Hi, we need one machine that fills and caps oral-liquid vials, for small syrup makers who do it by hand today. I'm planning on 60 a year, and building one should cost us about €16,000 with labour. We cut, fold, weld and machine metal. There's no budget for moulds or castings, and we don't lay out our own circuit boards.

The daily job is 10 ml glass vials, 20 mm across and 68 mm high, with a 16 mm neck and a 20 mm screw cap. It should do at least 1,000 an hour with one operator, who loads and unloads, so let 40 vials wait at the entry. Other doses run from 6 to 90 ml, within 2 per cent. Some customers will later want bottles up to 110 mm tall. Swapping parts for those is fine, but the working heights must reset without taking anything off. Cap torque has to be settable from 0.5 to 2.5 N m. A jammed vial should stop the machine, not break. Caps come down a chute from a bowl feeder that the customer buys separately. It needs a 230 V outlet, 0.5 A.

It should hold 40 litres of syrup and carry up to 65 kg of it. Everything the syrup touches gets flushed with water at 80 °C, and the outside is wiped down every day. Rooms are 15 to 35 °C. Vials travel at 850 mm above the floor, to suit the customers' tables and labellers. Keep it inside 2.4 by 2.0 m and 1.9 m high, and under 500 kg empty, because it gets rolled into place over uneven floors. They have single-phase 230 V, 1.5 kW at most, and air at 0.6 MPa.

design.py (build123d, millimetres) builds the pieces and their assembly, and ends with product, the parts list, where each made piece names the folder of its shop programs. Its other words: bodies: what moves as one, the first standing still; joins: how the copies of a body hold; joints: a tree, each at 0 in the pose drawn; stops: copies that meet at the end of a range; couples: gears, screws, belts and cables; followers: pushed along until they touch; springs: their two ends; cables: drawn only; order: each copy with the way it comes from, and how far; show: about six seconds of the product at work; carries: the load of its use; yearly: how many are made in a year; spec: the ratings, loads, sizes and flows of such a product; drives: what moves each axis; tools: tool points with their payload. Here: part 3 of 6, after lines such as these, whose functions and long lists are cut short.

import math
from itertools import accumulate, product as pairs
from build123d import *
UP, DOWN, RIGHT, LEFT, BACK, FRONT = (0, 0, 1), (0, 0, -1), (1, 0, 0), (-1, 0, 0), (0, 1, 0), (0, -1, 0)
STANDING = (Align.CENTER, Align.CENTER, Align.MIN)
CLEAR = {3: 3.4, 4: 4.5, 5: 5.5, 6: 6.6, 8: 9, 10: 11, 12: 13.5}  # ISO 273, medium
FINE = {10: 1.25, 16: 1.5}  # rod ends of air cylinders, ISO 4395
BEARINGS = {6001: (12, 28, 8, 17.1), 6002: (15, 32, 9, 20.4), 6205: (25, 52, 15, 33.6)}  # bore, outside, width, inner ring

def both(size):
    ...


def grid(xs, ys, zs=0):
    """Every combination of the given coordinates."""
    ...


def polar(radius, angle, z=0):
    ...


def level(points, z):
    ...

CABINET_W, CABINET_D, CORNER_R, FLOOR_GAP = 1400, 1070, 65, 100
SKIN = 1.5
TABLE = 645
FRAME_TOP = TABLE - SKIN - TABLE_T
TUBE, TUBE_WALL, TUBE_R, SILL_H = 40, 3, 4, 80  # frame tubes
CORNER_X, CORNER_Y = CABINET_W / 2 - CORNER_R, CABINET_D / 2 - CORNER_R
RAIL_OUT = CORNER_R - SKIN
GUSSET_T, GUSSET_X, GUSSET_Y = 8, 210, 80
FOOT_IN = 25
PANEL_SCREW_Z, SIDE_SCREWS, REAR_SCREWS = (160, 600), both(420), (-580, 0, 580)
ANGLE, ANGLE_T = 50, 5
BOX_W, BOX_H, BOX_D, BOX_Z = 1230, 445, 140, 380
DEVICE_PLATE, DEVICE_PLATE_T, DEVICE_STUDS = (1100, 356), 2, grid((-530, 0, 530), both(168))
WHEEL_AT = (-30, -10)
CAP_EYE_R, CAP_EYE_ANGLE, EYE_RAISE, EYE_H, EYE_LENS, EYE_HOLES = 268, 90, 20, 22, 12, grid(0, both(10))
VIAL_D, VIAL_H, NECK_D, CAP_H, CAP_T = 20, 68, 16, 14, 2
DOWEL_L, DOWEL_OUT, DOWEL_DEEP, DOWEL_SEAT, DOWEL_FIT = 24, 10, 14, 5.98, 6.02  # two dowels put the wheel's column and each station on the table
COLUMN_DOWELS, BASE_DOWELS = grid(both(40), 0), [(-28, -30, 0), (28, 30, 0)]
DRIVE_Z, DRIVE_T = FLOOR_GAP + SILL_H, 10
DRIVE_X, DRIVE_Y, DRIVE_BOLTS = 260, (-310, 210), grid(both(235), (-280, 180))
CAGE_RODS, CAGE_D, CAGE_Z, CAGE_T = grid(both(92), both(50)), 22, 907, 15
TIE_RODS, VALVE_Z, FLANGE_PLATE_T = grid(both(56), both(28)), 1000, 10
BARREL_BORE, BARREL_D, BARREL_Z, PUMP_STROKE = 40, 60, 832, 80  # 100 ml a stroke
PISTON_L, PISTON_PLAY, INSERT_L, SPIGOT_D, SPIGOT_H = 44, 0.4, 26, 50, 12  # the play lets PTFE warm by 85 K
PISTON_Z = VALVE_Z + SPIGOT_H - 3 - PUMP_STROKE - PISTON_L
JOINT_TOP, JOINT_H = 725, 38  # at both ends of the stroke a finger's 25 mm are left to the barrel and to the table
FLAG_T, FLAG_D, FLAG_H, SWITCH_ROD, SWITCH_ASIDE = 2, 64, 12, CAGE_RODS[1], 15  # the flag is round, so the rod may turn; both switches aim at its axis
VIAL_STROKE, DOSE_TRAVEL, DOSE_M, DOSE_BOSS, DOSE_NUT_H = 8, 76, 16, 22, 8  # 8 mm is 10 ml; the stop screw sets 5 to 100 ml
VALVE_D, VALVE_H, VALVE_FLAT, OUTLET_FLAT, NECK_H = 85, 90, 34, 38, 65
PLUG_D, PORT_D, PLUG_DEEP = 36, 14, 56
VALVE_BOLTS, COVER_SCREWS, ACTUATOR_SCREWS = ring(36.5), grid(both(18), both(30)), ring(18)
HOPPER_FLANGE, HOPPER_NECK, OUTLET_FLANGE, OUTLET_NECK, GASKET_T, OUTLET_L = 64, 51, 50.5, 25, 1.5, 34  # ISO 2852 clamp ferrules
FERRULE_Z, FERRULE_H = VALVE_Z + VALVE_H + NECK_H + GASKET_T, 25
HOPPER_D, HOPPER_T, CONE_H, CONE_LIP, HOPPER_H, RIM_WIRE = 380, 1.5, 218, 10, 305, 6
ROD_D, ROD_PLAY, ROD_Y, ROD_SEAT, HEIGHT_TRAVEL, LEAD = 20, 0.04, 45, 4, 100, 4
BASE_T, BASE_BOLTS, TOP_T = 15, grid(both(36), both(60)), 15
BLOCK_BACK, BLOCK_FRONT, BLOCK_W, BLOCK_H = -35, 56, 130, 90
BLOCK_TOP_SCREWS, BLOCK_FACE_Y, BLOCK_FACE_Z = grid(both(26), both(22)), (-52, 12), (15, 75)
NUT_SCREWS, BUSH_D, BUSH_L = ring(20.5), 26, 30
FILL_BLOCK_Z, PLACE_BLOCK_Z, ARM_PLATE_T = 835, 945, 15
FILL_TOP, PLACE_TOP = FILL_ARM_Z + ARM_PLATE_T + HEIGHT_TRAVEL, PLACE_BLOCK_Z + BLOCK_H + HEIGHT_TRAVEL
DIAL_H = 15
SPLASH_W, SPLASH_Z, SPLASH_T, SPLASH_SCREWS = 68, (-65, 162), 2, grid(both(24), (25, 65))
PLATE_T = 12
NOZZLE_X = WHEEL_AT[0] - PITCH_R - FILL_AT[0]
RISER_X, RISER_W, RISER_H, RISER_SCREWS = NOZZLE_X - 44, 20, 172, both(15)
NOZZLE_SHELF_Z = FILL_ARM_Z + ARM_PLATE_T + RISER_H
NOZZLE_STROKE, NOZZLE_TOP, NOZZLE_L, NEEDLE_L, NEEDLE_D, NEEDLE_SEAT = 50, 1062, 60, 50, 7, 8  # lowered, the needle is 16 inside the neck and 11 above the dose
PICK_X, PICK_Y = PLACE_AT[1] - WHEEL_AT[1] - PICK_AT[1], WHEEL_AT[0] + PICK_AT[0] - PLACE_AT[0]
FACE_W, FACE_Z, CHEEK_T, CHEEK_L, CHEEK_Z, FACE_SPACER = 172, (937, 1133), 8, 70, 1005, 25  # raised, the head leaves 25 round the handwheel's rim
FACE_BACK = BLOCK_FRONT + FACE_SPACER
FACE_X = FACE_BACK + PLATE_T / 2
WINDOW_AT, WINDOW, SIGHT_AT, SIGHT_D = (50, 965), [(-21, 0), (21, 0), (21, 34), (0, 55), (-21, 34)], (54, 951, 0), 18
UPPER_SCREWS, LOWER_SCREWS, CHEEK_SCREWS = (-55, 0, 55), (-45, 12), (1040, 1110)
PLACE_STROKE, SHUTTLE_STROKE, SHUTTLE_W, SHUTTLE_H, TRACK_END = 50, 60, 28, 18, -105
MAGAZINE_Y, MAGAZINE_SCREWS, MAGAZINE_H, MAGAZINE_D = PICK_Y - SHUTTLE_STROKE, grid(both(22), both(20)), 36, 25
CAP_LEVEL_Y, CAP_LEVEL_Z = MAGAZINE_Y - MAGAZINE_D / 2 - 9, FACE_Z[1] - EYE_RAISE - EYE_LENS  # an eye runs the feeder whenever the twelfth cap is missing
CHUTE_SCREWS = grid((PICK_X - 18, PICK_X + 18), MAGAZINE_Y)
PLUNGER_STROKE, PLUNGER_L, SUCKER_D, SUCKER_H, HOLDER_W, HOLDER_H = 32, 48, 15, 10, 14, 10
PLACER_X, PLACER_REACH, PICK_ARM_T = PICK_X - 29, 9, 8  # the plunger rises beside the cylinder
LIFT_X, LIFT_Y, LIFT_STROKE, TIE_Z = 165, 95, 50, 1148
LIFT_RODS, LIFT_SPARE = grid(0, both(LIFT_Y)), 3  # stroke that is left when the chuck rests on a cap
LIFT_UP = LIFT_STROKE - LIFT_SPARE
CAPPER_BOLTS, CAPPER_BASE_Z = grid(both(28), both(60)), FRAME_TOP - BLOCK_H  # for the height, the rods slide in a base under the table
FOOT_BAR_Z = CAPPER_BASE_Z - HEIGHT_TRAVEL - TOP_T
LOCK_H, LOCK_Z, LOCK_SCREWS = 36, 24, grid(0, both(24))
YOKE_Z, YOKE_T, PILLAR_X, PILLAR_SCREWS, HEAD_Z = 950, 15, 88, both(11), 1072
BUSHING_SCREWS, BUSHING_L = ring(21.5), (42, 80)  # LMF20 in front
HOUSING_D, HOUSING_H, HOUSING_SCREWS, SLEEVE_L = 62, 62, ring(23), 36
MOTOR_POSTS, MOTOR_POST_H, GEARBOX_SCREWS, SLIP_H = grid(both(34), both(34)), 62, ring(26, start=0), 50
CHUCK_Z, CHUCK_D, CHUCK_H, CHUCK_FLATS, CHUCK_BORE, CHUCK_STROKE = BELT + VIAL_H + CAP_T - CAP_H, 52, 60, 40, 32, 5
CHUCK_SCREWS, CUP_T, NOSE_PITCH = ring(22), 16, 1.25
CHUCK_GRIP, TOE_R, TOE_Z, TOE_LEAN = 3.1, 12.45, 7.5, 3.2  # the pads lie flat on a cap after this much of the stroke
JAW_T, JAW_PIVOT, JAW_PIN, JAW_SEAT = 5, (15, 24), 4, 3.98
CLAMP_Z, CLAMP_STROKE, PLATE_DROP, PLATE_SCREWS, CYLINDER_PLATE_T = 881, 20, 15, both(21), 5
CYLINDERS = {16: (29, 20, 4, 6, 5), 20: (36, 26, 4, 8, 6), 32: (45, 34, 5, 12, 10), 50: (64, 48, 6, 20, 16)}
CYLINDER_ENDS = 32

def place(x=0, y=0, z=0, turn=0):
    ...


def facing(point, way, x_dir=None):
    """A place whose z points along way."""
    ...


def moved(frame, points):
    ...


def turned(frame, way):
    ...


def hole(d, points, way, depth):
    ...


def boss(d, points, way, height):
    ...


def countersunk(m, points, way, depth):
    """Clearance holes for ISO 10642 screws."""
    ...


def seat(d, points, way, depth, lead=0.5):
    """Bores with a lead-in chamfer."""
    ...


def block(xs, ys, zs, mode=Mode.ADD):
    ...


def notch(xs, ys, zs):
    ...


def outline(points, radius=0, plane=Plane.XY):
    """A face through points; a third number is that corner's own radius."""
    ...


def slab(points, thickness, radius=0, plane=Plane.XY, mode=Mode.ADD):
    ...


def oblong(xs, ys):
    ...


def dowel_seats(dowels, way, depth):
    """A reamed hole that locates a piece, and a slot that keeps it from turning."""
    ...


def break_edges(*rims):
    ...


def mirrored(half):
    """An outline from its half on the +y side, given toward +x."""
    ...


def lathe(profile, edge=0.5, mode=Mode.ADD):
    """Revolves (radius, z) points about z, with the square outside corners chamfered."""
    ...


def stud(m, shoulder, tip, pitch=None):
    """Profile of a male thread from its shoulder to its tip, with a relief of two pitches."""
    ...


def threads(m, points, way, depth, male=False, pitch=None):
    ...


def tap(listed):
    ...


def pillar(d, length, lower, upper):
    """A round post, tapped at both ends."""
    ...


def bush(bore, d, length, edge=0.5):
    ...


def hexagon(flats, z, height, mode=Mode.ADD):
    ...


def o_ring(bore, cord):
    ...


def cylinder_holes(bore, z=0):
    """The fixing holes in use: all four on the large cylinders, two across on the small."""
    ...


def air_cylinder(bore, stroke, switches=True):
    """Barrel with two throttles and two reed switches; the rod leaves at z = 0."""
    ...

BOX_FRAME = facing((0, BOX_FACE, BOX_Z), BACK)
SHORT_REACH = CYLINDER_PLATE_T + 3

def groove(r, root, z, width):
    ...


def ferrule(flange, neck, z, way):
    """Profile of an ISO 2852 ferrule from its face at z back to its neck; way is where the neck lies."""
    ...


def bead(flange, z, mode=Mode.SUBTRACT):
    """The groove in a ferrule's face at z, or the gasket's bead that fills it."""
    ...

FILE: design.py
def make_valve_flange():
    with BuildPart() as part:
        slab(oblong(both(70), both(45)), FLANGE_PLATE_T, 8)
        hole(BARREL_D + 0.4, [(0, 0, 0)], UP, FLANGE_PLATE_T)
        hole(CLEAR[6], TIE_RODS + VALVE_BOLTS, UP, FLANGE_PLATE_T)
    return part.part


def make_pump_barrel():
    r, shoulder, spigot, top = BARREL_BORE / 2, CAGE_Z + CAGE_T, SPIGOT_D / 2 - 0.03, VALVE_Z + SPIGOT_H - 0.2
    with BuildPart() as part:
        lathe([(r + 1, BARREL_Z), (BARREL_D / 2 - 2, BARREL_Z), (BARREL_D / 2 - 2, shoulder), (BARREL_D / 2, shoulder), (BARREL_D / 2, VALVE_Z), (spigot, VALVE_Z),
               *groove(spigot, 22.5, VALVE_Z + SPIGOT_H / 2, 4), (spigot, top), (r, top), (r, BARREL_Z + 3)], 0.3)
    return part.part


PISTON_RINGS = (12, 35)
INSERT_THREADS = threads(12, [(0, 0, 0)], UP, INSERT_L) + threads(16, [(0, 0, 0)], UP, INSERT_L, True, FINE[16])


def make_pump_piston():
    """Its two rings are squeezed by 11 per cent."""
    r = (BARREL_BORE - PISTON_PLAY) / 2
    with BuildPart() as part:
        lathe([(0, 33), (8, 33), (8, 0), (r, 0), *groove(r, 17.25, PISTON_RINGS[0], 4), *groove(r, 17.25, PISTON_RINGS[1], 4), (r, PISTON_L), (0, PISTON_L)], 0.3)
    return part.part


PISTON_ROD_L, ROD_FLATS, FLATS_Z = PISTON_Z - JOINT_TOP - FLAG_T, 27, (8, 24)


def piston_rod_blank():
    lathe([(0, 26), (6, 26), (6, 0), (15, 0), (15, PISTON_ROD_L), *stud(12, PISTON_ROD_L, PISTON_ROD_L + 24), (0, PISTON_ROD_L + 24)])


def make_piston_rod():
    with BuildPart() as part:
        piston_rod_blank()
        for side in (-1, 1):  # for a spanner
            notch((side * ROD_FLATS / 2, side * 16), both(15), FLATS_Z)
    return part.part


JOINT_TAPS = threads(16, [(0, 0, 0)], UP, 22, pitch=FINE[16]) + threads(12, [(0, 0, JOINT_H)], UP, 20, True)


def make_floating_joint():
    with BuildPart() as part:
        hexagon(24, 0, 14)
        boss(36, [(0, 0, 14)], UP, JOINT_H - 14)
        tap(JOINT_TAPS)
    return part.part


def make_dose_flag():
    """Its skirt hangs round the floating joint."""
    with BuildPart() as part:
        lathe([(6.25, 0), (20, 0), (20, FLAG_T - FLAG_H), (FLAG_D / 2, FLAG_T - FLAG_H), (FLAG_D / 2, FLAG_T), (6.25, FLAG_T)])
    return part.part


def make_stroke_switch():
    """It looks along +x, and sees the flag from 51 away; the joint and the rod lie 65 away and more."""
    with BuildPart() as part:
        Cylinder(CAGE_D / 2 + 2, 10)
        block((-24, 21), (SWITCH_ASIDE - 4, SWITCH_ASIDE + 4), both(5))
        Hole(CAGE_D / 2)
    return part.part


def make_rod_collar():
    """Keeps spills on the table out of a rod's hole."""
    with BuildPart() as part:
        lathe([(10.2, 0), (22, 0), (22, 5), (14, 12), (10.2, 12)])
    return part.part


PUMP_REACH, PUMP_TAIL = JOINT_TOP - JOINT_H - FRAME_TOP, -PUMP_STROKE - CYLINDER_ENDS
PUMP_CYLINDER = "air cylinder 50 x 80 with throttles, a 0 to 10 V sensor of the piston's place, and a sealed stop screw in its tail"
PUMP_SENSOR_END = (0, CYLINDERS[50][0] / 2 + 4, PUMP_TAIL + 4)
DOSE_TIP, DOSE_L = PUMP_TAIL + 8, 8 + DOSE_BOSS + DOSE_NUT_H + DOSE_TRAVEL + 2
DOSE_TAP, DOSE_THREAD = threads(DOSE_M, [(0, 0, DOSE_TIP)], DOWN, 8 + DOSE_BOSS, pitch=FINE[DOSE_M]), threads(DOSE_M, [(0, 0, 0)], DOWN, DOSE_L, True, FINE[DOSE_M])


def make_pump_cylinder():
    """The piston lands on the stop screw inside the barrel, where no finger reaches. The sensor in its side reads the whole stroke,
    so a new dose moves no switch."""
    with BuildPart() as part:
        add(air_cylinder(50, PUMP_STROKE, False))
        block(both(4), (PUMP_SENSOR_END[1] - 4, PUMP_SENSOR_END[1] + 4), (PUMP_SENSOR_END[2], -4))
        boss(34, [(0, 0, PUMP_TAIL)], DOWN, DOSE_BOSS)
        tap(DOSE_TAP)
    return part.part


def make_dose_screw():
    """One turn of its knob is 1.9 ml."""
    with BuildPart() as part:
        lathe([(0, -DOSE_L - 20), (25, -DOSE_L - 20), (25, -DOSE_L), (DOSE_M / 2, -DOSE_L), (DOSE_M / 2, 0), (0, 0)], 1)
    return part.part


def valve_blank():
    """The valve body as turned: block, neck, ferrule and the way from the hopper to the barrel."""
    top, r = VALVE_H + NECK_H, HOPPER_NECK / 2
    lathe([(PORT_D / 2, SPIGOT_H), (SPIGOT_D / 2, SPIGOT_H), (SPIGOT_D / 2, 0), (VALVE_D / 2, 0), (VALVE_D / 2, VALVE_H), (r + 3, VALVE_H), (r + 3, VALVE_H + 18), (r, VALVE_H + 18), *ferrule(HOPPER_FLANGE, HOPPER_NECK, top, -1)[::-1],
           (r - 1.5, top), (11, top - 30), (11, VALVE_H), (PORT_D / 2, VALVE_H - 2.4)])

def make_valve_body():
    with BuildPart() as part:
        valve_blank()
        bead(HOPPER_FLANGE, VALVE_H + NECK_H)
        notch(both(VALVE_D), (VALVE_FLAT, VALVE_D), (0, VALVE_H))
        notch((OUTLET_FLAT, VALVE_D), both(VALVE_D), (0, VALVE_H))
        seat(PLUG_D, [(0, VALVE_FLAT, VALVE_H / 2)], FRONT, PLUG_DEEP, 1)
        hole(PORT_D, [(OUTLET_FLAT, 0, VALVE_H / 2)], LEFT, OUTLET_FLAT)
        hole(6, VALVE_BOLTS, UP, 14)
        hole(5, [(x, VALVE_FLAT, VALVE_H / 2 + z) for x, z, _ in COVER_SCREWS], FRONT, 12)
    return part.part


PLUG_RING, STEM_SQUARE, COVER_T = 24, 9, 10


PLUG_R, PLUG_CHROME, PLUG_ENDS = PLUG_D / 2 - 0.02, 0.01, (VALVE_FLAT - PLUG_DEEP + 0.2, VALVE_FLAT - 0.2)  # the radius holds over the chrome


def plug_blank(r):
    (front, back), stem = PLUG_ENDS, VALVE_FLAT + COVER_T + 12
    lathe([(0, front), (r, front), *groove(r, 15.5, PLUG_RING, 4), (r, back), (6, back), (6, stem), (0, stem)], 0.3)


def make_valve_plug():
    """Three-way plug, ground and hard-chromed against galling; z runs from its ports to its stem."""
    with BuildPart() as part:
        plug_blank(PLUG_R)
        with BuildSketch(Plane.XY.offset(VALVE_FLAT + COVER_T)):
            Circle(8)
            Rectangle(STEM_SQUARE, STEM_SQUARE, mode=Mode.SUBTRACT)
        extrude(amount=12, mode=Mode.SUBTRACT)
        hole(PORT_D, [(0, -PLUG_D / 2, 0)], BACK, PLUG_D)
        hole(PORT_D, [(-PLUG_D / 2, 0, 0)], RIGHT, PLUG_D / 2)
    return part.part


def make_valve_cover():
    with BuildPart() as part:
        slab(oblong(both(25), both(42)), COVER_T, 5)
        hole(12.5, [(0, 0, 0)], UP, COVER_T)
        hole(CLEAR[5], COVER_SCREWS, UP, COVER_T)
        countersunk(5, ACTUATOR_SCREWS, UP, COVER_T)  # ISO 5211 F03
    return part.part


ACTUATOR = "quarter-turn air actuator 32, F03, 7 N m at 0.6 MPa"
ACTUATOR_TAPS, ACTUATOR_PORTS = threads(5, ACTUATOR_SCREWS, UP, 10), grid(74, both(10), 24)


def make_valve_actuator():
    with BuildPart() as part:
        slab(oblong(both(24), (0, 48)), 112, 6, Plane.YZ.offset(-56))
        boss(11, ACTUATOR_PORTS, LEFT, 18)
        hole(18.1, [(0, 0, 0)], UP, 48)
        hole(24, [(0, 0, 17.9)], UP, 14.2)
        tap(ACTUATOR_TAPS)
    return part.part


def make_actuator_pinion():
    with BuildPart() as part:
        lathe([(0, 0.5), (9, 0.5), (9, 18), (11.5, 18), (11.5, 32), (9, 32), (9, 54), (0, 54)], 0)
        notch(both(STEM_SQUARE / 2 + 0.03), both(STEM_SQUARE / 2 + 0.03), (0, 14))
    return part.part


def outlet_ferrule_blank():
    lathe([(PORT_D / 2, 0), (OUTLET_NECK / 2, 0), *ferrule(OUTLET_FLANGE, OUTLET_NECK, OUTLET_L, -1)[::-1], (PORT_D / 2, OUTLET_L)], 0.3)


def make_outlet_ferrule():
    """Welded to the valve body, so that the bore runs on without a thread or a pocket."""
    with BuildPart() as part:
        outlet_ferrule_blank()
        bead(OUTLET_FLANGE, OUTLET_L)
    return part.part


def barb(z, way):
    """Profile of a tail for 8 mm hose, from its root at z."""
    return [(4.5, z), (4.5, z + way * 12), (5, z + way * 12), (4.3, z + way * 20)]


TAIL_L = 46


def hose_tail_blank():
    lathe([(3, 12), (PORT_D / 2, 9.6), (PORT_D / 2, 0), *ferrule(OUTLET_FLANGE, OUTLET_NECK, 0, 1), (OUTLET_NECK / 2, 18), *barb(TAIL_L - 20, 1), (3, TAIL_L)], 0.3)


def make_hose_tail():
    with BuildPart() as part:
        hose_tail_blank()
        bead(OUTLET_FLANGE, 0)
    return part.part


def clamp_gasket(bore, flange):
    """A gasket with a bead on each face, and a lip that goes round both ferrules."""
    r, t = flange / 2, 1.2 * GASKET_T
    with BuildPart() as part:
        lathe([(bore / 2, 0), (r, 0), (r, -2), (r + 1, -2), (r + 1, t + 2), (r, t + 2), (r, t), (bore / 2, t)], 0)
        for z in (0.1 * GASKET_T, 1.1 * GASKET_T):
            bead(flange, z, Mode.ADD)
    return part.part


def clamp_lug(flange):
    return flange / 2 + 12


def clamp_tap(flange):
    return threads(6, [(clamp_lug(flange), -1, 0)], FRONT, 10)


def clamp_half(flange, neck):
    r = flange / 2
    slope = ferrule(flange, 2 * (r - 5), GASKET_T / 2, 1)
    with BuildPart() as part:
        lathe([(r - 5, 8), (r + 5, 8), (r + 5, -8), (r - 5, -8), (r - 5, -slope[2][1]), (r, -slope[1][1]), (r + 1, -slope[1][1]), (r + 1, slope[1][1]), (r, slope[1][1]), (r - 5, slope[2][1])], 1)
        for side in (-1, 1):
            block((side * (r + 2), side * (r + 19)), (0, -11), both(7))
        notch(both(2 * r), (-1, 2 * r), both(10))
        hole(CLEAR[6], [(-clamp_lug(flange), 0, 0)], FRONT, 12)
        tap(clamp_tap(flange))
    return part.part


def wing_screw(m, length):
    with BuildPart() as part:
        boss(m, [(0, 0, 0)], DOWN, length)
        boss(2 * m, [(0, 0, 0)], UP, 2.4 * m)
        slab([(-m, 1.2 * m), (m, 1.2 * m), (2.6 * m, 2.6 * m), (2.6 * m, 4 * m), (-2.6 * m, 4 * m), (-2.6 * m, 2.6 * m)], 0.6 * m, 0.5 * m, Plane.XZ.offset(-0.3 * m))
    return part.part


def hopper_ferrule_blank():
    r = HOPPER_NECK / 2
    lathe([(r - 1.5, 0), *ferrule(HOPPER_FLANGE, HOPPER_NECK, 0, 1), (r, FERRULE_H - 9), (r + 6, FERRULE_H - 1), (r + 6, FERRULE_H), (r - 1.5, FERRULE_H)], 0)


def make_hopper_ferrule():
    """Its top flares to carry the cone under the knuckle."""
    with BuildPart() as part:
        hopper_ferrule_blank()
        bead(HOPPER_FLANGE, 0)
    return part.part


CONE_INSIDE = [(HOPPER_NECK / 2 - 1.5, HOPPER_T), (HOPPER_NECK / 2 + 5, HOPPER_T, 4), (HOPPER_D / 2 - HOPPER_T, CONE_H, 10), (HOPPER_D / 2 - HOPPER_T, CONE_H + CONE_LIP)]


def make_hopper_cone():
    """Spun, with a short straight lip for the butt weld to the wall."""
    (r0, z0), (r1, _, f1), (r2, z2, f2), (_, z3) = CONE_INSIDE
    slope, t = math.atan2(z2 - z0, r2 - r1), HOPPER_T
    outside = [(r2 + t, z3), (r2 + t, z2 - t * math.tan(math.pi / 4 - slope / 2), f2 + t), (r1 + t * math.tan(slope / 2), 0, f1 + t), (r0, 0)]
    with BuildPart() as part:
        revolve(outline(CONE_INSIDE + outside, plane=Plane.XZ), Axis.Z)
    return part.part


def make_hopper_wall():
    with BuildPart() as part:
        Cylinder(HOPPER_D / 2, HOPPER_H, align=STANDING)
        Hole(HOPPER_D / 2 - HOPPER_T)
        break_edges(*part.faces().sort_by(Axis.Z)[-1].wires())  # the lower edge lies in the butt weld
    return part.part


def make_hopper_rim():
    return o_ring(HOPPER_D, RIM_WIRE)


# Height columns
ROD_AT = grid(0, both(ROD_Y))
ROD_FOOT = TABLE + BASE_T - ROD_SEAT
JOURNAL_D, SCREW_BUSH_D = 12, 16


def rod_seats(points, thickness, top):
    """Seats for the guide rods in one face, countersunk screws from the other."""
    seat(ROD_D, level(points, thickness * top), DOWN if top else UP, ROD_SEAT)
    countersunk(8, level(points, thickness * (not top)), UP if top else DOWN, thickness)


def guide_rod(top, foot=ROD_FOOT):
    r, length = (ROD_D - ROD_PLAY) / 2, top + ROD_SEAT - foot
    with BuildPart() as part:
        lathe([(0, 20), (4, 20), (4, 0), (r, 0), (r, length), (4, length), (4, length - 20), (0, length - 20)])
    return part.part


def make_fill_rod():
    return guide_rod(FILL_TOP)


def make_placer_rod():
    return guide_rod(PLACE_TOP)


def make_capper_rod():
    return guide_rod(TIE_Z, FOOT_BAR_Z + TOP_T - ROD_SEAT)


def make_column_base():
    with BuildPart() as part:
        slab(oblong(both(50), both(75)), BASE_T, 5)
        rod_seats(ROD_AT, BASE_T, True)
        seat(SCREW_BUSH_D, [(0, 0, BASE_T)], DOWN, BASE_T)
        hole(CLEAR[8], BASE_BOLTS, UP, BASE_T)
        dowel_seats(BASE_DOWELS, UP, BASE_T)
    return part.part


def column_top(xs, half):
    slab(oblong(xs, both(half)), TOP_T, 5)
    rod_seats(ROD_AT, TOP_T, False)
    seat(SCREW_BUSH_D, [(0, 0, 0)], UP, TOP_T)


def make_fill_top():
    with BuildPart() as part:
        column_top((-80, 170), 62)
    return part.part


def make_placer_top():
    with BuildPart() as part:
        column_top((-45, FACE_BACK - 2), BLOCK_W / 2 - 2)
    return part.part


def make_screw_bush():
    with BuildPart() as part:
        lathe([(JOURNAL_D / 2 + 0.03, -10), (SCREW_BUSH_D / 2 + 0.02, -10), (SCREW_BUSH_D / 2 + 0.02, 0), (11, 0), (11, 2), (JOURNAL_D / 2 + 0.03, 2)], 0.3)
    return part.part


def make_carriage_block():
    with BuildPart() as part:
        slab(oblong((BLOCK_BACK, BLOCK_FRONT), both(BLOCK_W / 2)), BLOCK_H, 2)
        seat(BUSH_D, ROD_AT, UP, BLOCK_H)
        seat(32, [(0, 0, 0)], UP, 32)
        hole(24, [(0, 0, 0)], UP, BLOCK_H)
        hole(5, NUT_SCREWS, UP, 16)
        hole(6, level(BLOCK_TOP_SCREWS, BLOCK_H), DOWN, 18)
        hole(6, grid(BLOCK_FRONT, BLOCK_FACE_Y, BLOCK_FACE_Z), LEFT, 16)
        hole(5, [(x, -BLOCK_W / 2, z) for x, z, _ in SPLASH_SCREWS], BACK, 12)
        hole(8, [(BLOCK_BACK, -ROD_Y, BLOCK_H / 2)], RIGHT, -BLOCK_BACK - ROD_D / 2)
    return part.part


def lead_screw(top, wheel):
    """Tr20 x 4 with both ends turned to 12 and a flat for the handwheel; z is the height above the floor."""
    with BuildPart() as part:
        foot = TABLE + BASE_T + 2
        lathe([(0, foot - 12), (JOURNAL_D / 2, foot - 12), (JOURNAL_D / 2, foot), (10, foot), (10, top - 2.2), (JOURNAL_D / 2, top - 2.2), (JOURNAL_D / 2, wheel + 26), (0, wheel + 26)])
        notch((-7, -5), both(7), (top + TOP_T + 1, wheel + 26))
    return part.part


def lead_nut():
    with BuildPart() as part:
        lathe([(10.05, -10), (25.5, -10), (25.5, 0), (15.95, 0), (15.95, 30), (10.05, 30)])
        hole(CLEAR[5], NUT_SCREWS, DOWN, 10)
    return part.part


FILL_WHEEL_Z, PLACE_WHEEL_Z = FILL_TOP + TOP_T + DIAL_H + 1, PLACE_TOP + TOP_T + 1


def collar(bore, d, height):
    with BuildPart() as part:
        lathe([(bore / 2, 0), (d / 2, 0), (d / 2, height), (bore / 2, height)])
        hole(6, [(-d / 2, 0, height / 2)], RIGHT, d / 2)
    return part.part


def make_stop_collar():
    return collar(ROD_D, 36, 12)


def make_screw_collar():
    return collar(JOURNAL_D + 0.05, 54, DIAL_H)


HANDWHEEL_TAP = threads(6, [(-23, 0, 12)], RIGHT, 18)


def make_handwheel():
    with BuildPart() as part:
        revolve(outline([(0, 0), (21, 0, 2), (23, 22, 4), (53, 28, 5), (53, 50, 5), (44, 50, 2), (41, 42, 2), (0, 42)], plane=Plane.XZ), Axis.Z)
        with Locations((-36, 0, 40)):
            Cone(9, 12, 62, align=STANDING)
        fillet(part.edges().sort_by(Axis.Z)[-1], 3)
        hole(JOURNAL_D + 0.03, [(0, 0, 0)], UP, 28)
        tap(HANDWHEEL_TAP)
    return part.part


# Filling head
def make_splash_guard():
    with BuildPart() as part:
        slab(oblong(both(SPLASH_W / 2), SPLASH_Z), SPLASH_T, 4)
        hole(CLEAR[5], SPLASH_SCREWS, UP, SPLASH_T)
    return part.part


def make_nozzle_arm():
    with BuildPart() as part:
        slab(mirrored([(BLOCK_BACK, BLOCK_W / 2, 3), (BLOCK_FRONT + 5, BLOCK_W / 2, 10), (100, 30, 20), (NOZZLE_X + 16, 30, 10)]), ARM_PLATE_T)
        hole(24, ROD_AT + [(0, 0, 0)], UP, ARM_PLATE_T)
        countersunk(6, level(BLOCK_TOP_SCREWS, ARM_PLATE_T), DOWN, ARM_PLATE_T)
        countersunk(8, grid(RISER_X, RISER_SCREWS), UP, ARM_PLATE_T)
        hole(20, [(NOZZLE_X, 0, 0)], UP, ARM_PLATE_T)  # the needle touches nothing
    return part.part


def make_nozzle_riser():
    with BuildPart() as part:
        block(both(RISER_W / 2), both(25), (0, RISER_H))
        hole(8, grid(0, RISER_SCREWS), UP, 20)
        hole(8, grid(0, RISER_SCREWS, RISER_H), DOWN, 20)
    return part.part


SHELF_TAP = threads(22, [(NOZZLE_X, 0, 0)], UP, PLATE_T)


def make_nozzle_shelf():
    with BuildPart() as part:
        slab(oblong((RISER_X - RISER_W / 2 - 1, NOZZLE_X + 26), both(27)), PLATE_T, 4)
        hole(CLEAR[8], grid(RISER_X, RISER_SCREWS), UP, PLATE_T)
        tap(SHELF_TAP)
    return part.part


NOZZLE_CYLINDER = "round air cylinder 25 x 50, through rod with stroke nut, throttles and reed switches"
NOZZLE_BARREL, NOZZLE_NOSE = 176, threads(22, [(0, 0, 0)], DOWN, PLATE_T + 4, True)
NOZZLE_PORTS = grid(-36, 0, (14, NOZZLE_BARREL - 16))
NOZZLE_ROD_Z = NOZZLE_TOP - NOZZLE_SHELF_Z - PLATE_T
NOZZLE_ROD_THREAD = threads(10, [(0, 0, NOZZLE_ROD_Z)], DOWN, 12, True, FINE[10])


def make_nozzle_cylinder():
    with BuildPart() as part:
        lathe([(0, 0), (17, 0), (17, 28), (14.5, 28), (14.5, NOZZLE_BARREL - 30), (17, NOZZLE_BARREL - 30), (17, NOZZLE_BARREL), (0, NOZZLE_BARREL)], 1)
        tap(NOZZLE_NOSE)
        boss(11, NOZZLE_PORTS, RIGHT, 22)
        boss(7, moved(Pos(10, 0), NOZZLE_PORTS), FRONT, 20)  # the throttles' screws
        for z in (60, 60 + NOZZLE_STROKE):
            block(both(2.5), (14, 18), (z, z + 18))
        hole(25, [(0, 0, 60)], UP, NOZZLE_STROKE + 12)
        hole(12.1, [(0, 0, NOZZLE_BARREL)], DOWN, NOZZLE_BARREL + PLATE_T + 4)
    return part.part


def make_nozzle_cylinder_rod():
    piston, nut_z = 60 + NOZZLE_STROKE, NOZZLE_BARREL + 78
    with BuildPart() as part:
        lathe([(0, NOZZLE_ROD_Z), (6, NOZZLE_ROD_Z), (6, piston), (12.45, piston), (12.45, piston + 12), (6, piston + 12), (6, nut_z), (10, nut_z), (10, nut_z + 62), (5, nut_z + 66), (5, nut_z + 79), (0, nut_z + 79)])
        tap(NOZZLE_ROD_THREAD)
    return part.part


INLET_Z, INLET_FLAT = -34, 11


def make_nozzle():
    r = NEEDLE_D / 2 + 0.05
    with BuildPart() as part:
        lathe([(0, -16), (5, -16), (5, 0), (13, 0), (13, 12 - NOZZLE_L), (5.2, 4 - NOZZLE_L), (5.2, -NOZZLE_L), (r, -NOZZLE_L), (r, NEEDLE_SEAT - NOZZLE_L), (2.5, NEEDLE_SEAT - NOZZLE_L), (2.5, INLET_Z + 3), (0, INLET_Z + 4.5)], 0.3)
        notch(both(13), (-13, -INLET_FLAT), (INLET_Z - 9, INLET_Z + 9))
        hole(6, [(0, -INLET_FLAT, INLET_Z)], BACK, INLET_FLAT)
    return part.part


def make_needle():
    return bush(NEEDLE_D - 2, NEEDLE_D, NEEDLE_L + NEEDLE_SEAT, 0)


BARB_ROOT, DRIP_BODY = 8, 24


def make_nozzle_barb():
    with BuildPart() as part:
        lathe([(3, 0), (5.5, 0), (5.5, BARB_ROOT), *barb(BARB_ROOT, 1), (3, BARB_ROOT + 20)], 0)
    return part.part


def make_drip_valve():
    with BuildPart() as part:
        lathe([(3, -20), *barb(0, -1)[::-1], (9, 0), (9, DRIP_BODY), *barb(DRIP_BODY, 1), (3, DRIP_BODY + 20)])
    return part.part


# Cap placer: the face plate's x is the station's y, its y the height
def make_face_plate():
    with BuildPart() as part:
        slab(oblong(both(FACE_W / 2), FACE_Z), PLATE_T, 1)
        slab([(WINDOW_AT[0] + y, WINDOW_AT[1] + z) for y, z in WINDOW], PLATE_T, 7, mode=Mode.SUBTRACT)
        hole(SIGHT_D, [SIGHT_AT], UP, PLATE_T)
        hole(CLEAR[6], grid(BLOCK_FACE_Y, [PLACE_BLOCK_Z + z for z in BLOCK_FACE_Z]), UP, PLATE_T)
        hole(CLEAR[4], grid(both(FACE_W / 2 - CHEEK_T / 2), CHEEK_SCREWS), UP, PLATE_T)
        hole(6, grid(UPPER_SCREWS, FACE_Z[1], PLATE_T / 2), FRONT, 18)
        hole(6, grid(LOWER_SCREWS, FACE_Z[0], PLATE_T / 2), BACK, 16)
    return part.part


def make_face_spacer():
    with BuildPart() as part:
        block((BLOCK_FRONT, FACE_BACK), both(FACE_SPACER / 2), (0, BLOCK_H))
        hole(CLEAR[6], grid(FACE_BACK, 0, BLOCK_FACE_Z), LEFT, FACE_SPACER)
    return part.part


def make_carriage_cheek():
    with BuildPart() as part:
        slab(oblong((FACE_BACK - CHEEK_L, FACE_BACK), (CHEEK_Z, FACE_Z[1])), CHEEK_T, 1)
        hole(4, grid(FACE_BACK, CHEEK_SCREWS, CHEEK_T / 2), LEFT, 12)
    return part.part


def make_placer_shelf():
    with BuildPart() as part:
        slab([(FACE_BACK, -FACE_W / 2, 2), (FACE_X + 25, -FACE_W / 2, 10), (PICK_X + 24, MAGAZINE_Y - 22, 10), (PICK_X + 24, PICK_Y + 24, 6), (FACE_X + 25, FACE_W / 2, 10), (FACE_BACK, FACE_W / 2, 2)], PLATE_T)
        countersunk(6, grid(FACE_X, UPPER_SCREWS, PLATE_T), DOWN, PLATE_T)
        countersunk(4, moved(Pos(PLACER_X, PICK_Y), cylinder_holes(20, PLATE_T)), DOWN, PLATE_T)
        hole(3, moved(place(PICK_X, CAP_LEVEL_Y, 0, 90), EYE_HOLES), UP, PLATE_T)
        hole(5, CHUTE_SCREWS, UP, PLATE_T)
        hole(MAGAZINE_D + 0.4, [(PICK_X, MAGAZINE_Y, 0)], UP, 8)
        seat(VIAL_D + 1, [(PICK_X, MAGAZINE_Y, PLATE_T)], DOWN, PLATE_T, 2)  # the chute of a cap bowl, which is sold apart and stands on its own base, screws on here
    return part.part


def make_cap_track():
    with BuildPart() as part:
        slab(oblong((FACE_BACK, PICK_X + 30), (TRACK_END, PICK_Y - 16)), PLATE_T, 3)
        hole(CLEAR[6], grid(FACE_X, LOWER_SCREWS), UP, PLATE_T)
        hole(4, moved(Pos(PICK_X, MAGAZINE_Y), MAGAZINE_SCREWS), UP, PLATE_T)
        hole(5, grid([PICK_X + s for s in PLATE_SCREWS], TRACK_END, PLATE_T / 2), BACK, 14)
    return part.part


SHUTTLE_TAIL = TRACK_END - CYLINDER_PLATE_T + SHORT_REACH - MAGAZINE_Y


def make_cap_shuttle():
    """Origin under the nest; when it is out, its back holds up the stack."""
    with BuildPart() as part:
        slab(oblong(both(SHUTTLE_W / 2), (SHUTTLE_TAIL, 15)), SHUTTLE_H, 2)
        seat(VIAL_D + 0.3, [(0, 0, SHUTTLE_H)], DOWN, CAP_H, 1)
        hole(5, [(0, SHUTTLE_TAIL, SHUTTLE_H / 2)], BACK, 14)
    return part.part


def make_magazine_block():
    with BuildPart() as part:
        slab(oblong(both(29), both(28)), MAGAZINE_H, 3)
        notch(both(SHUTTLE_W / 2 + 0.2), both(28), (0, SHUTTLE_H + 0.4))
        hole(VIAL_D + 1, [(0, 0, MAGAZINE_H)], DOWN, MAGAZINE_H - SHUTTLE_H)
        seat(MAGAZINE_D + 0.1, [(0, 0, MAGAZINE_H)], DOWN, 12)
        hole(CLEAR[4], MAGAZINE_SCREWS, UP, MAGAZINE_H)
        hole(5, [(29, 0, MAGAZINE_H - 6)], LEFT, 18)
    return part.part


MAGAZINE_FOOT = FACE_Z[0] + MAGAZINE_H - 12


def make_magazine_tube():
    """Captive between block and shelf; a set screw keeps its windows on the eye's beam."""
    with BuildPart() as part:
        add(bush(VIAL_D + 1, MAGAZINE_D, FACE_Z[1] + 7.5 - MAGAZINE_FOOT, 0))
        hole(9, [(0, -MAGAZINE_D / 2, CAP_LEVEL_Z - MAGAZINE_FOOT)], BACK, MAGAZINE_D)
    return part.part


PLACER_CYLINDER = "compact air cylinder 20 x 50 with two guide rods and an end plate, throttles and reed switches"
PLACER_FACE = FACE_Z[1] - PLACE_STROKE - CYLINDER_ENDS
PICK_ARM_Z, PLACER_GUIDES = PLACER_FACE - PLACER_REACH - PICK_ARM_T, moved(Rot(0, 0, 90), cylinder_holes(20))
END_PLATE_TAPS, PLACER_REED = threads(4, cylinder_holes(20, PLACER_REACH), DOWN, PLACER_REACH - 1), (CYLINDERS[20][0] / 2 + 3, 11)


def make_placer_cylinder():
    """Its reed switches lie beside the ports."""
    length, (x, y) = PLACE_STROKE + CYLINDER_ENDS, PLACER_REED
    with BuildPart() as part:
        add(air_cylinder(20, PLACE_STROKE, False))
        for z in (-22, 4 - length):
            block((x - 3, x), (y - 2.5, y + 2.5), (z, z + 18))
        hole(6.1, PLACER_GUIDES, DOWN, length)
    return part.part


def make_placer_cylinder_rod():
    with BuildPart() as part:
        boss(19.9, [(0, 0, -PLACE_STROKE - 24)], UP, 12)
        boss(CYLINDERS[20][3], [(0, 0, 1)], DOWN, PLACE_STROKE + 13)
        boss(6, level(PLACER_GUIDES, 1), DOWN, PLACE_STROKE + 28)
        slab(oblong(both(17.5), both(17.5)), PLACER_REACH - 1, 3, Plane.XY.offset(1))
        tap(END_PLATE_TAPS)
    return part.part


def make_pick_head():
    """Origin under the cylinder; it carries the plunger."""
    out = PICK_X - PLACER_X
    with BuildPart() as part:
        slab(mirrored([(-20, 20, 4), (20, 20, 8), (out + 12, 11, 6)]), PICK_ARM_T)
        countersunk(4, cylinder_holes(20), UP, PICK_ARM_T)
        seat(12.1, [(out, 0, 0)], UP, PICK_ARM_T)
    return part.part


PLUNGER = "silicone suction cup 15 on a non-rotating spring plunger M12x1, 32 stroke, 2 to 5 N"
PLUNGER_Z, PORT_Z = SUCKER_H + HOLDER_H + PLUNGER_STROKE, SUCKER_H + HOLDER_H / 2
PLUNGER_PORT = threads(5, [(HOLDER_W / 2, 0, PORT_Z)], LEFT, 6)


def make_plunger():
    """z = 0 is the cup's lip. The spring and the flats that keep it from turning lie inside its bush."""
    with BuildPart() as part:
        block(both(HOLDER_W / 2), both(HOLDER_W / 2), (SUCKER_H, SUCKER_H + HOLDER_H))
        boss(6, [(0, 0, SUCKER_H - 4)], UP, PLUNGER_Z + PLUNGER_L - SUCKER_H + 4)
        boss(10, [(0, 0, PLUNGER_Z + PLUNGER_L)], UP, 4)
        hole(3, [(0, 0, 0)], UP, PORT_Z + 1.5)
        tap(PLUNGER_PORT)
    return part.part


def make_suction_cup():
    r = SUCKER_D / 2
    with BuildPart() as part:
        lathe([(r - 0.8, 0), (r, 0), (r, 0.5), (5, 4), (5, SUCKER_H), (3, SUCKER_H), (3, SUCKER_H - 4), (1.5, SUCKER_H - 4), (1.5, 3)], 0)
    return part.part


def fitting_thread(neck):
    return threads(5, [(0, 0, -neck)], DOWN, 4, True)


def push_fitting(neck):
    with BuildPart() as part:
        boss(10, [(0, 0, 0)], UP, 16)
        boss(5, [(0, 0, 0)], DOWN, neck + 4)
        hole(2.5, [(0, 0, 16)], DOWN, neck + 20)
    return part.part


# Capper
HEAD_TOP = HEAD_Z + PLATE_T
LIFT_REACH = TIE_Z + TOP_T - HEAD_TOP - LIFT_UP


def make_capper_base():
    with BuildPart() as part:
        slab(oblong(both(40), both(LIFT_Y + 25)), BLOCK_H, 5)
        seat(BUSH_D, LIFT_RODS, UP, BLOCK_H)
        hole(34, [(0, 0, 0)], UP, 18)
        hole(24, [(0, 0, 0)], UP, BLOCK_H)
        hole(CLEAR[8], CAPPER_BOLTS, UP, BLOCK_H)
        hole(14, CAPPER_BOLTS, UP, 8)
        dowel_seats(level(BASE_DOWELS, BLOCK_H), DOWN, DOWEL_DEEP)
    return part.part


def make_rod_lock():
    """Stands on the table round the rear rod. Its bore backs the rod, so that the lock screw squeezes it and doesn't bend it.
    Its holes are wide: it is screwed down with the rod locked."""
    with BuildPart() as part:
        lathe([(ROD_D / 2, 0), (-BLOCK_BACK, 0), (-BLOCK_BACK, LOCK_H), (ROD_D / 2, LOCK_H)])
        hole(CLEAR[6], LOCK_SCREWS, UP, LOCK_H)
        hole(8, [(-BLOCK_BACK, 0, LOCK_Z)], LEFT, -BLOCK_BACK - 5)
    return part.part


def make_capper_foot_bar():
    """Joins the rods under the table and carries the lead nut."""
    with BuildPart() as part:
        slab(oblong(both(21), both(LIFT_Y + 21)), TOP_T, 5)
        rod_seats(LIFT_RODS, TOP_T, True)
        seat(32, [(0, 0, 0)], UP, TOP_T)
        hole(5, NUT_SCREWS, UP, TOP_T)
    return part.part


def make_capper_screw():
    """Tr20 x 4; it hangs from its collar on the table, and a spanner turns it."""
    foot, shoulder, collar_top = FOOT_BAR_Z - 14, FRAME_TOP - 0.2, TABLE + 2 + DIAL_H
    with BuildPart() as part:
        lathe([(0, foot), (10, foot), (10, shoulder), (JOURNAL_D / 2, shoulder), (JOURNAL_D / 2, collar_top), (0, collar_top)])
        notch((-7, -5), both(7), (TABLE + 4, collar_top))
        block(both(4), both(4), (collar_top, collar_top + 14))
    return part.part


AIR_PORT_D, AIR_PORT_PITCH = 9.728, 0.907  # G1/8, ISO 228
LIFT_PORT = threads(AIR_PORT_D, [(CYLINDERS[32][0] / 2, 0, -8)], LEFT, 6, pitch=AIR_PORT_PITCH)
CHECK_THREAD, CHECK_L = threads(AIR_PORT_D, [(0, 0, 0)], DOWN, 5, True, AIR_PORT_PITCH), 40


def make_lift_cylinder():
    """Its lower port is open for the check valve."""
    side = CYLINDERS[32][0] / 2
    with BuildPart() as part:
        add(air_cylinder(32, LIFT_STROKE))
        notch((side, side + 20), both(6), (-14, -2))
        tap(LIFT_PORT)
    return part.part


def make_lift_check_valve():
    """It holds the head up until its pilot port has air, and throttles both ways."""
    with BuildPart() as part:
        boss(14, [(0, 0, 0)], UP, CHECK_L)
        boss(11, [(0, 0, 16)], LEFT, 22)
        tap(CHECK_THREAD)
    return part.part


def make_capper_tie():
    with BuildPart() as part:
        slab(oblong(both(26), both(LIFT_Y + 26)), TOP_T, 5)
        rod_seats(LIFT_RODS, TOP_T, False)
        hole(16, [(0, 0, 0)], UP, TOP_T)
        countersunk(5, cylinder_holes(32), UP, TOP_T)
    return part.part


def make_capper_yoke():
    with BuildPart() as part:
        slab(mirrored([(PILLAR_X - 24, 26, 10), (LIFT_X - 30, 26, 15), (LIFT_X - 30, LIFT_Y + 38, 6), (LIFT_X + 30, LIFT_Y + 38, 6)]), YOKE_T)
        for at in moved(Pos(LIFT_X, 0), LIFT_RODS):
            seat(32, level([at], YOKE_T), DOWN, YOKE_T)
            hole(5, moved(Pos(at), BUSHING_SCREWS), UP, YOKE_T)
        hole(CLEAR[6], grid(PILLAR_X, PILLAR_SCREWS), UP, YOKE_T)
    return part.part


def ball_bushing(length):
    with BuildPart() as part:
        lathe([(ROD_D / 2, 8 - length), (15.99, 8 - length), (15.99, 0), (27, 0), (27, 8), (ROD_D / 2, 8)])
        hole(CLEAR[5], BUSHING_SCREWS, UP, 8)
    return part.part


def make_capper_pillar():
    length = HEAD_Z - YOKE_Z - YOKE_T
    with BuildPart() as part:
        lathe([(0, 0), (20, 0), (20, length), (0, length)])
        hole(6, grid(0, PILLAR_SCREWS), UP, 18)
        hole(6, grid(0, PILLAR_SCREWS, length), DOWN, 18)
    return part.part


def make_capper_head():
    with BuildPart() as part:
        slab(mirrored([(-44, 44, 6), (50, 44, 10), (LIFT_X + 18, 18, 8)]), PLATE_T)
        hole(27, [(0, 0, 0)], UP, PLATE_T)
        countersunk(5, level(HOUSING_SCREWS, PLATE_T), DOWN, PLATE_T)
        countersunk(6, grid(PILLAR_X, PILLAR_SCREWS, PLATE_T), DOWN, PLATE_T)
        hole(CLEAR[5], MOTOR_POSTS, UP, PLATE_T)
        hole(10.2, [(LIFT_X, 0, 0)], UP, PLATE_T)
    return part.part


def make_lift_nut():
    with BuildPart() as part:
        lathe([(0, -24), (5, -24), (5, 0), (10, 0), (10, -48), (0, -48)])
        hole(5.5, [(-10, 0, -38)], RIGHT, 20)  # tommy hole
    return part.part


def make_motor_post():
    return pillar(10, MOTOR_POST_H, 5, 5)


def make_gearbox_plate():
    with BuildPart() as part:
        slab(oblong(both(42), both(42)), 8, 5)
        seat(40, [(0, 0, 8)], DOWN, 8)
        hole(CLEAR[5], MOTOR_POSTS, UP, 8)
        countersunk(5, GEARBOX_SCREWS, UP, 8)
    return part.part


CAPPER_MOTOR = "brushless gear motor 100 W 230 V with Hall sensors, planetary 1:8"
GEARBOX_TAPS, CAPPER_MOTOR_L = threads(5, GEARBOX_SCREWS, UP, 10), 160


def make_capper_motor():
    with BuildPart() as part:
        boss(60, [(0, 0, 0)], UP, 48)
        slab(oblong(both(30), both(30)), CAPPER_MOTOR_L - 48, 6, Plane.XY.offset(48))
        boss(39.95, [(0, 0, 0)], DOWN, 3)
        hole(14.1, [(0, 0, -3)], UP, 40)
        hole(24, [(0, 0, 11.9)], UP, 10.2)
        tap(GEARBOX_TAPS)
    return part.part


def make_capper_motor_shaft():
    with BuildPart() as part:
        boss(14, [(0, 0, 35)], DOWN, 69)
        boss(23, [(0, 0, 12)], UP, 10)
        notch((-8, -6), both(8), (-34, -10))
    return part.part


SLIP_TAPS = threads(5, grid(-28, 0, (9, SLIP_H - 9)), RIGHT, 24)


def make_slip_clutch():
    with BuildPart() as part:
        lathe([(6.01, 0), (28, 0), *groove(28, 26, 18, 2), *groove(28, 26, 32, 2), (28, SLIP_H), (7.01, SLIP_H), (7.01, 28), (0, 28), (0, 20), (6.01, 20)])
        tap(SLIP_TAPS)
    return part.part


# Spindle: z = 0 is the top of its housing
RACE_W = BEARINGS[6002][2]
GALLERY_Z, STACK_Z = -RACE_W - SLEEVE_L / 2, -2 * RACE_W - SLEEVE_L
SPINDLE_NOSE = CHUCK_Z + CHUCK_H + CUP_T - HEAD_Z
SEAL_D, SEAL_W, SEAL_DEEP, SEAL_TRACK, GLAND_T, GALLERY_R = 26, 4, 9, 9.98, 2, 11.5
LEAD_IN_R, LEAD_IN_ANGLE = 8.8, 15  # each seal goes on from its own end, over a cone that starts inside its free lip
JOURNAL_R, TRACK_Z = BEARINGS[6002][0] / 2 + 0.005, (STACK_Z + RACE_W, -RACE_W)  # k5


def make_spindle_housing():
    with BuildPart() as part:
        lathe([(13, -HOUSING_H), (HOUSING_D / 2, -HOUSING_H), (HOUSING_D / 2, 0), (16, 0), (16, STACK_Z), (13, STACK_Z)])
        hole(5, HOUSING_SCREWS, DOWN, 16)
        hole(CLEAR[5], [(0, HOUSING_D / 2, GALLERY_Z)], FRONT, HOUSING_D / 2)
    return part.part


def make_air_sleeve():
    """Its bore is the gallery between the seals."""
    low, high = GLAND_T, SLEEVE_L - GLAND_T
    with BuildPart() as part:
        lathe([(SEAL_D / 2, low), (15.98, low), (15.98, high), (SEAL_D / 2, high), (SEAL_D / 2, SLEEVE_L - SEAL_DEEP), (GALLERY_R, SLEEVE_L - SEAL_DEEP), (GALLERY_R, SEAL_DEEP), (SEAL_D / 2, SEAL_DEEP)], 0.3)
        hole(5, [(0, 16, SLEEVE_L / 2)], FRONT, 10)
    return part.part


def make_seal_gland():
    """Between sleeve and bearing, it holds a seal in its seat against the air."""
    spigot, length = SEAL_D / 2 - 0.05, SEAL_DEEP - SEAL_W
    with BuildPart() as part:
        lathe([(11, 0), (15.98, 0), (15.98, GLAND_T), (spigot, GLAND_T), (spigot, length - 0.3), (spigot - 0.3, length), (11, length)], 0)
    return part.part


SPINDLE_TOP = PLATE_T + 4 + 18


def seal_track(stock=0):
    """The track of both seals, from its lower end; no edge or hole lies on a lip's way."""
    (low, high), cone = TRACK_Z, (SEAL_TRACK - LEAD_IN_R) / math.tan(math.radians(LEAD_IN_ANGLE))
    return [(LEAD_IN_R + stock, low), (SEAL_TRACK + stock, low + cone), (SEAL_TRACK + stock, high - cone), (LEAD_IN_R + stock, high)]


def spindle_blank(stock):
    tip, journal = SPINDLE_NOSE - 15, JOURNAL_R + stock
    lathe([(3.4, tip), *stud(12, SPINDLE_NOSE, tip, NOSE_PITCH)[::-1], (journal, SPINDLE_NOSE), (journal, TRACK_Z[0]), *seal_track(stock),
           (journal, TRACK_Z[1]), (journal, PLATE_T + 4), (6, PLATE_T + 4), (6, SPINDLE_TOP), (0, SPINDLE_TOP), (0, GALLERY_Z + 2), (3.4, GALLERY_Z + 2)], 0.3)

def make_spindle():
    """The track is hardened to 50 HRC and plunge-ground to Ra 0.2, in one set-up with the journals."""
    with BuildPart() as part:
        spindle_blank(0)
        hole(3.3, [(0, 10, GALLERY_Z)], FRONT, 8)
        notch((-7, -5), both(7), (SPINDLE_TOP - 15, SPINDLE_TOP))
    return part.part


# Chuck: z = 0 is its mouth
CHUCK_FLOOR, BORE_STEP, SLOT_TOP, SLOT_IN, RING_Z = 20, 44, 45, 9.5, 29.5


def chuck_blank():
    r = CHUCK_D / 2 - 0.05
    lathe([(12.5, 0), (r, 0), *groove(r, 18.5, RING_Z, 4), (r, CHUCK_H), (18.6, CHUCK_H), (18.6, CHUCK_H - 1.6), (CHUCK_BORE / 2, CHUCK_H - 1.6), (CHUCK_BORE / 2, BORE_STEP), (12, BORE_STEP), (12, CHUCK_FLOOR), (0, CHUCK_FLOOR),
           (0, CAP_H), (11, CAP_H), (11, 1.5)], 0.3)


def make_chuck_body():
    with BuildPart() as part:
        chuck_blank()
        for angle in range(0, 360, 90):
            with Locations(Rot(0, 0, angle)):
                notch((CHUCK_FLATS / 2, CHUCK_D), both(CHUCK_D), (0, SLOT_TOP + 2))
            with BuildSketch(Plane.YZ.rotated((0, 0, angle)).offset(SLOT_IN)):
                SlotOverall(2 * SLOT_TOP, JAW_T + 0.2, 90)
            extrude(amount=CHUCK_D / 2, mode=Mode.SUBTRACT)
            hole(JAW_SEAT, moved(Rot(0, 0, angle), [(JAW_PIVOT[0], -CHUCK_FLATS / 2, JAW_PIVOT[1])]), turned(Rot(0, 0, angle), BACK), CHUCK_FLATS / 2 + 11)
        hole(4, level(CHUCK_SCREWS, CHUCK_H), DOWN, 12)
    return part.part


def make_chuck_cup():
    r, top = CHUCK_D / 2, CHUCK_H + CUP_T
    with BuildPart() as part:
        lathe([(r, 0), (r + 3, 0), (r + 3, top - 1.5), (r + 1.5, top), (6, top), (6, CHUCK_H), (r, CHUCK_H)])
        countersunk(4, level(CHUCK_SCREWS, top), DOWN, CUP_T)
    return part.part


CONE_R, CONE_SLOPE, PISTON_R, PISTON_LAND, PISTON_RING_Z = 5.5, math.tan(math.radians(15)), CHUCK_BORE / 2 - 0.04, 50, 54
SPRING_D, SPRING_WIRE, SPRING_COILS, SPRING_TOP, SPRING_FREE = 8, 1.4, 14, 52, 39


def piston_blank(r):
    """Only a rim meets the cup, so that the air reaches the whole crown. The spring centres in the drill's cone."""
    tip, pocket, point = CHUCK_FLOOR + CHUCK_STROKE, SPRING_D / 2 + 0.25, math.tan(math.radians(31))
    lathe([(0, SPRING_TOP + SPRING_D / 2 * point), (pocket, SPRING_TOP - (pocket - SPRING_D / 2) * point), (pocket, tip), (CONE_R, tip), (CONE_R, 33), (CONE_R + (PISTON_LAND - 33) * CONE_SLOPE, PISTON_LAND), (r, PISTON_LAND), *groove(r, 14.2, PISTON_RING_Z, 2.6),
           (r, CHUCK_H), (14, CHUCK_H), (14, CHUCK_H - 1), (0, CHUCK_H - 1)], 0.3)


def make_chuck_piston():
    with BuildPart() as part:
        piston_blank(PISTON_R)
    return part.part


def make_chuck_spring():
    """It returns the piston with 68 to 117 N, against some 15 N of its greased ring."""
    return bush(SPRING_D - 2 * SPRING_WIRE, SPRING_D, SPRING_TOP - CHUCK_FLOOR, 0)


JAW_BORE, NOSE_Y, NOSE_R, NOSE_ARC = JAW_PIN + 0.05, 38.5, 10, (3, 21)


def jaw_blank(bore):
    """x is the radius, y the height: the crowned nose rides on the piston's greased cone, the toe carries the pad that grips the cap."""
    cone, (low, high), top = math.degrees(math.atan(CONE_SLOPE)), NOSE_ARC, NOSE_Y + 3
    centre = Vector(CONE_R + (NOSE_Y - 33) * CONE_SLOPE, NOSE_Y) + polar(NOSE_R, -cone)
    crown = centre - polar(NOSE_R / math.cos(math.radians(high - low) / 2), -(low + high) / 2)
    flank = lambda y, slope: (crown.X + (y - crown.Y) * math.tan(math.radians(slope)), y)
    toe = lambda y: (TOE_R - (y - TOE_Z) * math.tan(math.radians(TOE_LEAN)), y)
    slab([(*toe(2), 0.5), (19, 2, 2), (19, 35, 3), (15, top, 2), (*flank(top, high), 1), (crown.X, crown.Y, NOSE_R), (*flank(34.5, low), 2), (10.5, 29, 5), (10.5, 21, 4), (*toe(15), 5)], JAW_T)
    hole(bore, [(*JAW_PIVOT, 0)], UP, JAW_T)


def make_chuck_jaw():
    with BuildPart() as part:
        jaw_blank(JAW_BORE)
    return part.part


# Where each copy stands, in the order of assembly
places, bodies, joins = {}, {"frame": []}, []


class Unit:
    """Pieces that are put together in a frame of their own, aside or on the machine."""

    def __init__(self, name, frame=Location(), body="frame", on=None):
        self.name, self.frame, self.body, self.steps = name, frame, body, on.steps if on else []

    def add(self, piece, at, body=None):
        places.setdefault(piece, []).append(self.frame * (at if isinstance(at, Location) else Pos(*at)))
        bodies.setdefault(body or self.body, []).append(copy := f"{piece}-{len(places[piece])}")
        return copy

    def step(self, copies, way=UP, travel=60, **more):
        self.steps.append({"put": copies, **({} if "path" in more else {"from": self.way(way), "travel": travel}), **more})
        return copies

    def put(self, piece, *spots, way=UP, travel=60, body=None, **more):
        return self.step([self.add(piece, at, body) for at in spots], way, travel, **more)

    def pair(self, *parts, way=UP, travel=60):
        """The parts of one bought unit: (piece, place) or (piece, place, body)."""
        return self.step([self.add(*part) for part in parts], way, travel)

    def screw(self, kind, m, length, points, way=UP, body=None, aside=None):
        """Screws that come from way; aside is the reach that brings them there."""
        path = {"path": [self.way(Vector(way) * (length + 4)), *aside]} if aside else {}
        return self.put(f"{kind} screw M{m}x{length}", *[facing(p, way) for p in points], way=way, travel=length + 4, body=body, **path)

    def take(self, unit, way=UP, travel=100, **more):
        self.steps.append({"group": unit.name, "steps": unit.steps})
        self.step(["@" + unit.name], way, travel, **more)

    def at(self, *point):
        return [round(v, 3) for v in moved(self.frame, [point])[0]]

    def way(self, way):
        return [round(v, 6) for v in turned(self.frame, way)]


def join(kind, copies, *others):
    joins.extend([a, b, kind] for a in copies for b in others)


def opposite(way):
    return tuple(-v for v in way)


def lying(y, x=0, z=0):
    """A flat piece stood up at y: its y is the height, and its thickness runs toward -y."""
    return facing((x, y, z), FRONT)


joints, drives, couples, stops, followers = [], [], [], [], []


def joint(unit, name, kind, on, moves, at, axis, travel=None, **more):
    joints.append({"name": name, "type": kind, "on": on, "moves": moves, "at": unit.at(*at), "axis": unit.way(axis), **({"range": travel} if travel else {}), **more})


def air_axis(unit, name, on, moves, copies, at, axis, travel, bore, speed, rod_d=0, mpa=0.6, **more):
    """A slide worked by an air cylinder: rated at 0.5 MPa, peak at 0.6, or at mpa where a regulator holds it lower; rod_d where the rod side does the work."""
    area = math.pi / 4 * (bore ** 2 - rod_d ** 2)
    joint(unit, name, "slide", on, moves, at, axis, travel, **more)
    drives.append({"joint": name, "by": copies[:2], "rated": round(min(0.5, mpa) * area), "peak": round(mpa * area), "speed": speed})
    stops.extend({"joint": name, "at": end, "between": copies[:2]} for end in travel)


machine = Unit("machine")  # screws on moving pieces, set screws and rod ends are put in with medium thread lock
UNDER_TABLE = [(0, 0, -55), (-CABINET_W - 100, 0, 0)]  # in through the open side

# Frame, TIG welded
SIDES = [(0, CORNER_Y), (180, CORNER_Y), (90, CORNER_X), (270, CORNER_X)]
CORNERS = [place(CORNER_X, CORNER_Y), place(-CORNER_X, -CORNER_Y, 0, 180), Pos(-CORNER_X, CORNER_Y, GUSSET_T) * Rot(0, 180, 0), Pos(CORNER_X, -CORNER_Y, GUSSET_T) * Rot(180, 0, 0)]
CORNER_SIDES = [(1, 2), (0, 3), (1, 3), (0, 2)]


def rails(name, z):
    return [machine.put(("Long " if k < 2 else "Short ") + name, Rot(0, 0, turn) * Pos(0, -(out + RAIL_OUT - TUBE / 2), z), travel=100)[0] for k, (turn, out) in enumerate(SIDES)]


sills = rails("sill", FLOOR_GAP + SILL_H / 2)
foot_plates = machine.put("Foot plate", *[Pos(0, 0, FLOOR_GAP) * at for at in CORNERS], travel=100)
foot_nuts = machine.put("Nut M16", *[(*moved(at, [(FOOT_IN, FOOT_IN)])[0][:2], FLOOR_GAP + GUSSET_T) for at in CORNERS])
angles = machine.put("Cross angle", *[Pos(WHEEL_AT[0] + x + ANGLE / 2, 0, DRIVE_Z) * Rot(0, 180, 0) for x, _, _ in DRIVE_BOLTS[::2]])
posts = machine.put("Corner post", *[Pos(*moved(at, [(FOOT_IN, FOOT_IN)])[0][:2], (FLOOR_GAP + FRAME_TOP) / 2) * Rot(0, 90, 0) for at in CORNERS], travel=100)
gussets = machine.put("Top gusset", *[Pos(0, 0, FRAME_TOP - GUSSET_T) * at for at in CORNERS])
top_rails = rails("rail", FRAME_TOP - TUBE / 2)
join("weld", angles, *sills[:2])
for k, (at, turn) in enumerate(zip(CORNERS, (0, 180, 90, 270))):
    cover = machine.put("Corner cover", place(at.position.X, at.position.Y, FLOOR_GAP, turn), way=polar(1, turn + 45))
    join("weld", [foot_plates[k]] + cover, *[sills[s] for s in CORNER_SIDES[k]])
    join("weld", [gussets[k]] + cover, *[top_rails[s] for s in CORNER_SIDES[k]])
    join("weld", [posts[k]], foot_plates[k], gussets[k])
    join("weld", [foot_nuts[k]], foot_plates[k])
for k, (turn, out) in enumerate(SIDES[1:], 1):
    side = Unit("side", Rot(0, 0, turn), on=machine)
    for tube, z in zip((sills[k], top_rails[k]), PANEL_SCREW_Z):
        join("crimp", side.put("Rivet nut", *[facing((x, -out - RAIL_OUT, z), BACK) for x in (REAR_SCREWS if k < 2 else SIDE_SCREWS)], way=FRONT, travel=20), tube)
front = Unit("front panel", lying(SKIN - CABINET_D / 2))
front_panel = front.put("Front panel", (0, 0, 0))
join("press", front.put("Standoff", *moved(Pos(0, BOX_Z), DEVICE_STUDS), way=DOWN, travel=15), *front_panel)
machine.take(front, FRONT)
join("weld", front_panel, sills[0], top_rails[0])
shell = Unit("box", BOX_FRAME)
box = shell.put("Electrical box", (0, 0, 0))
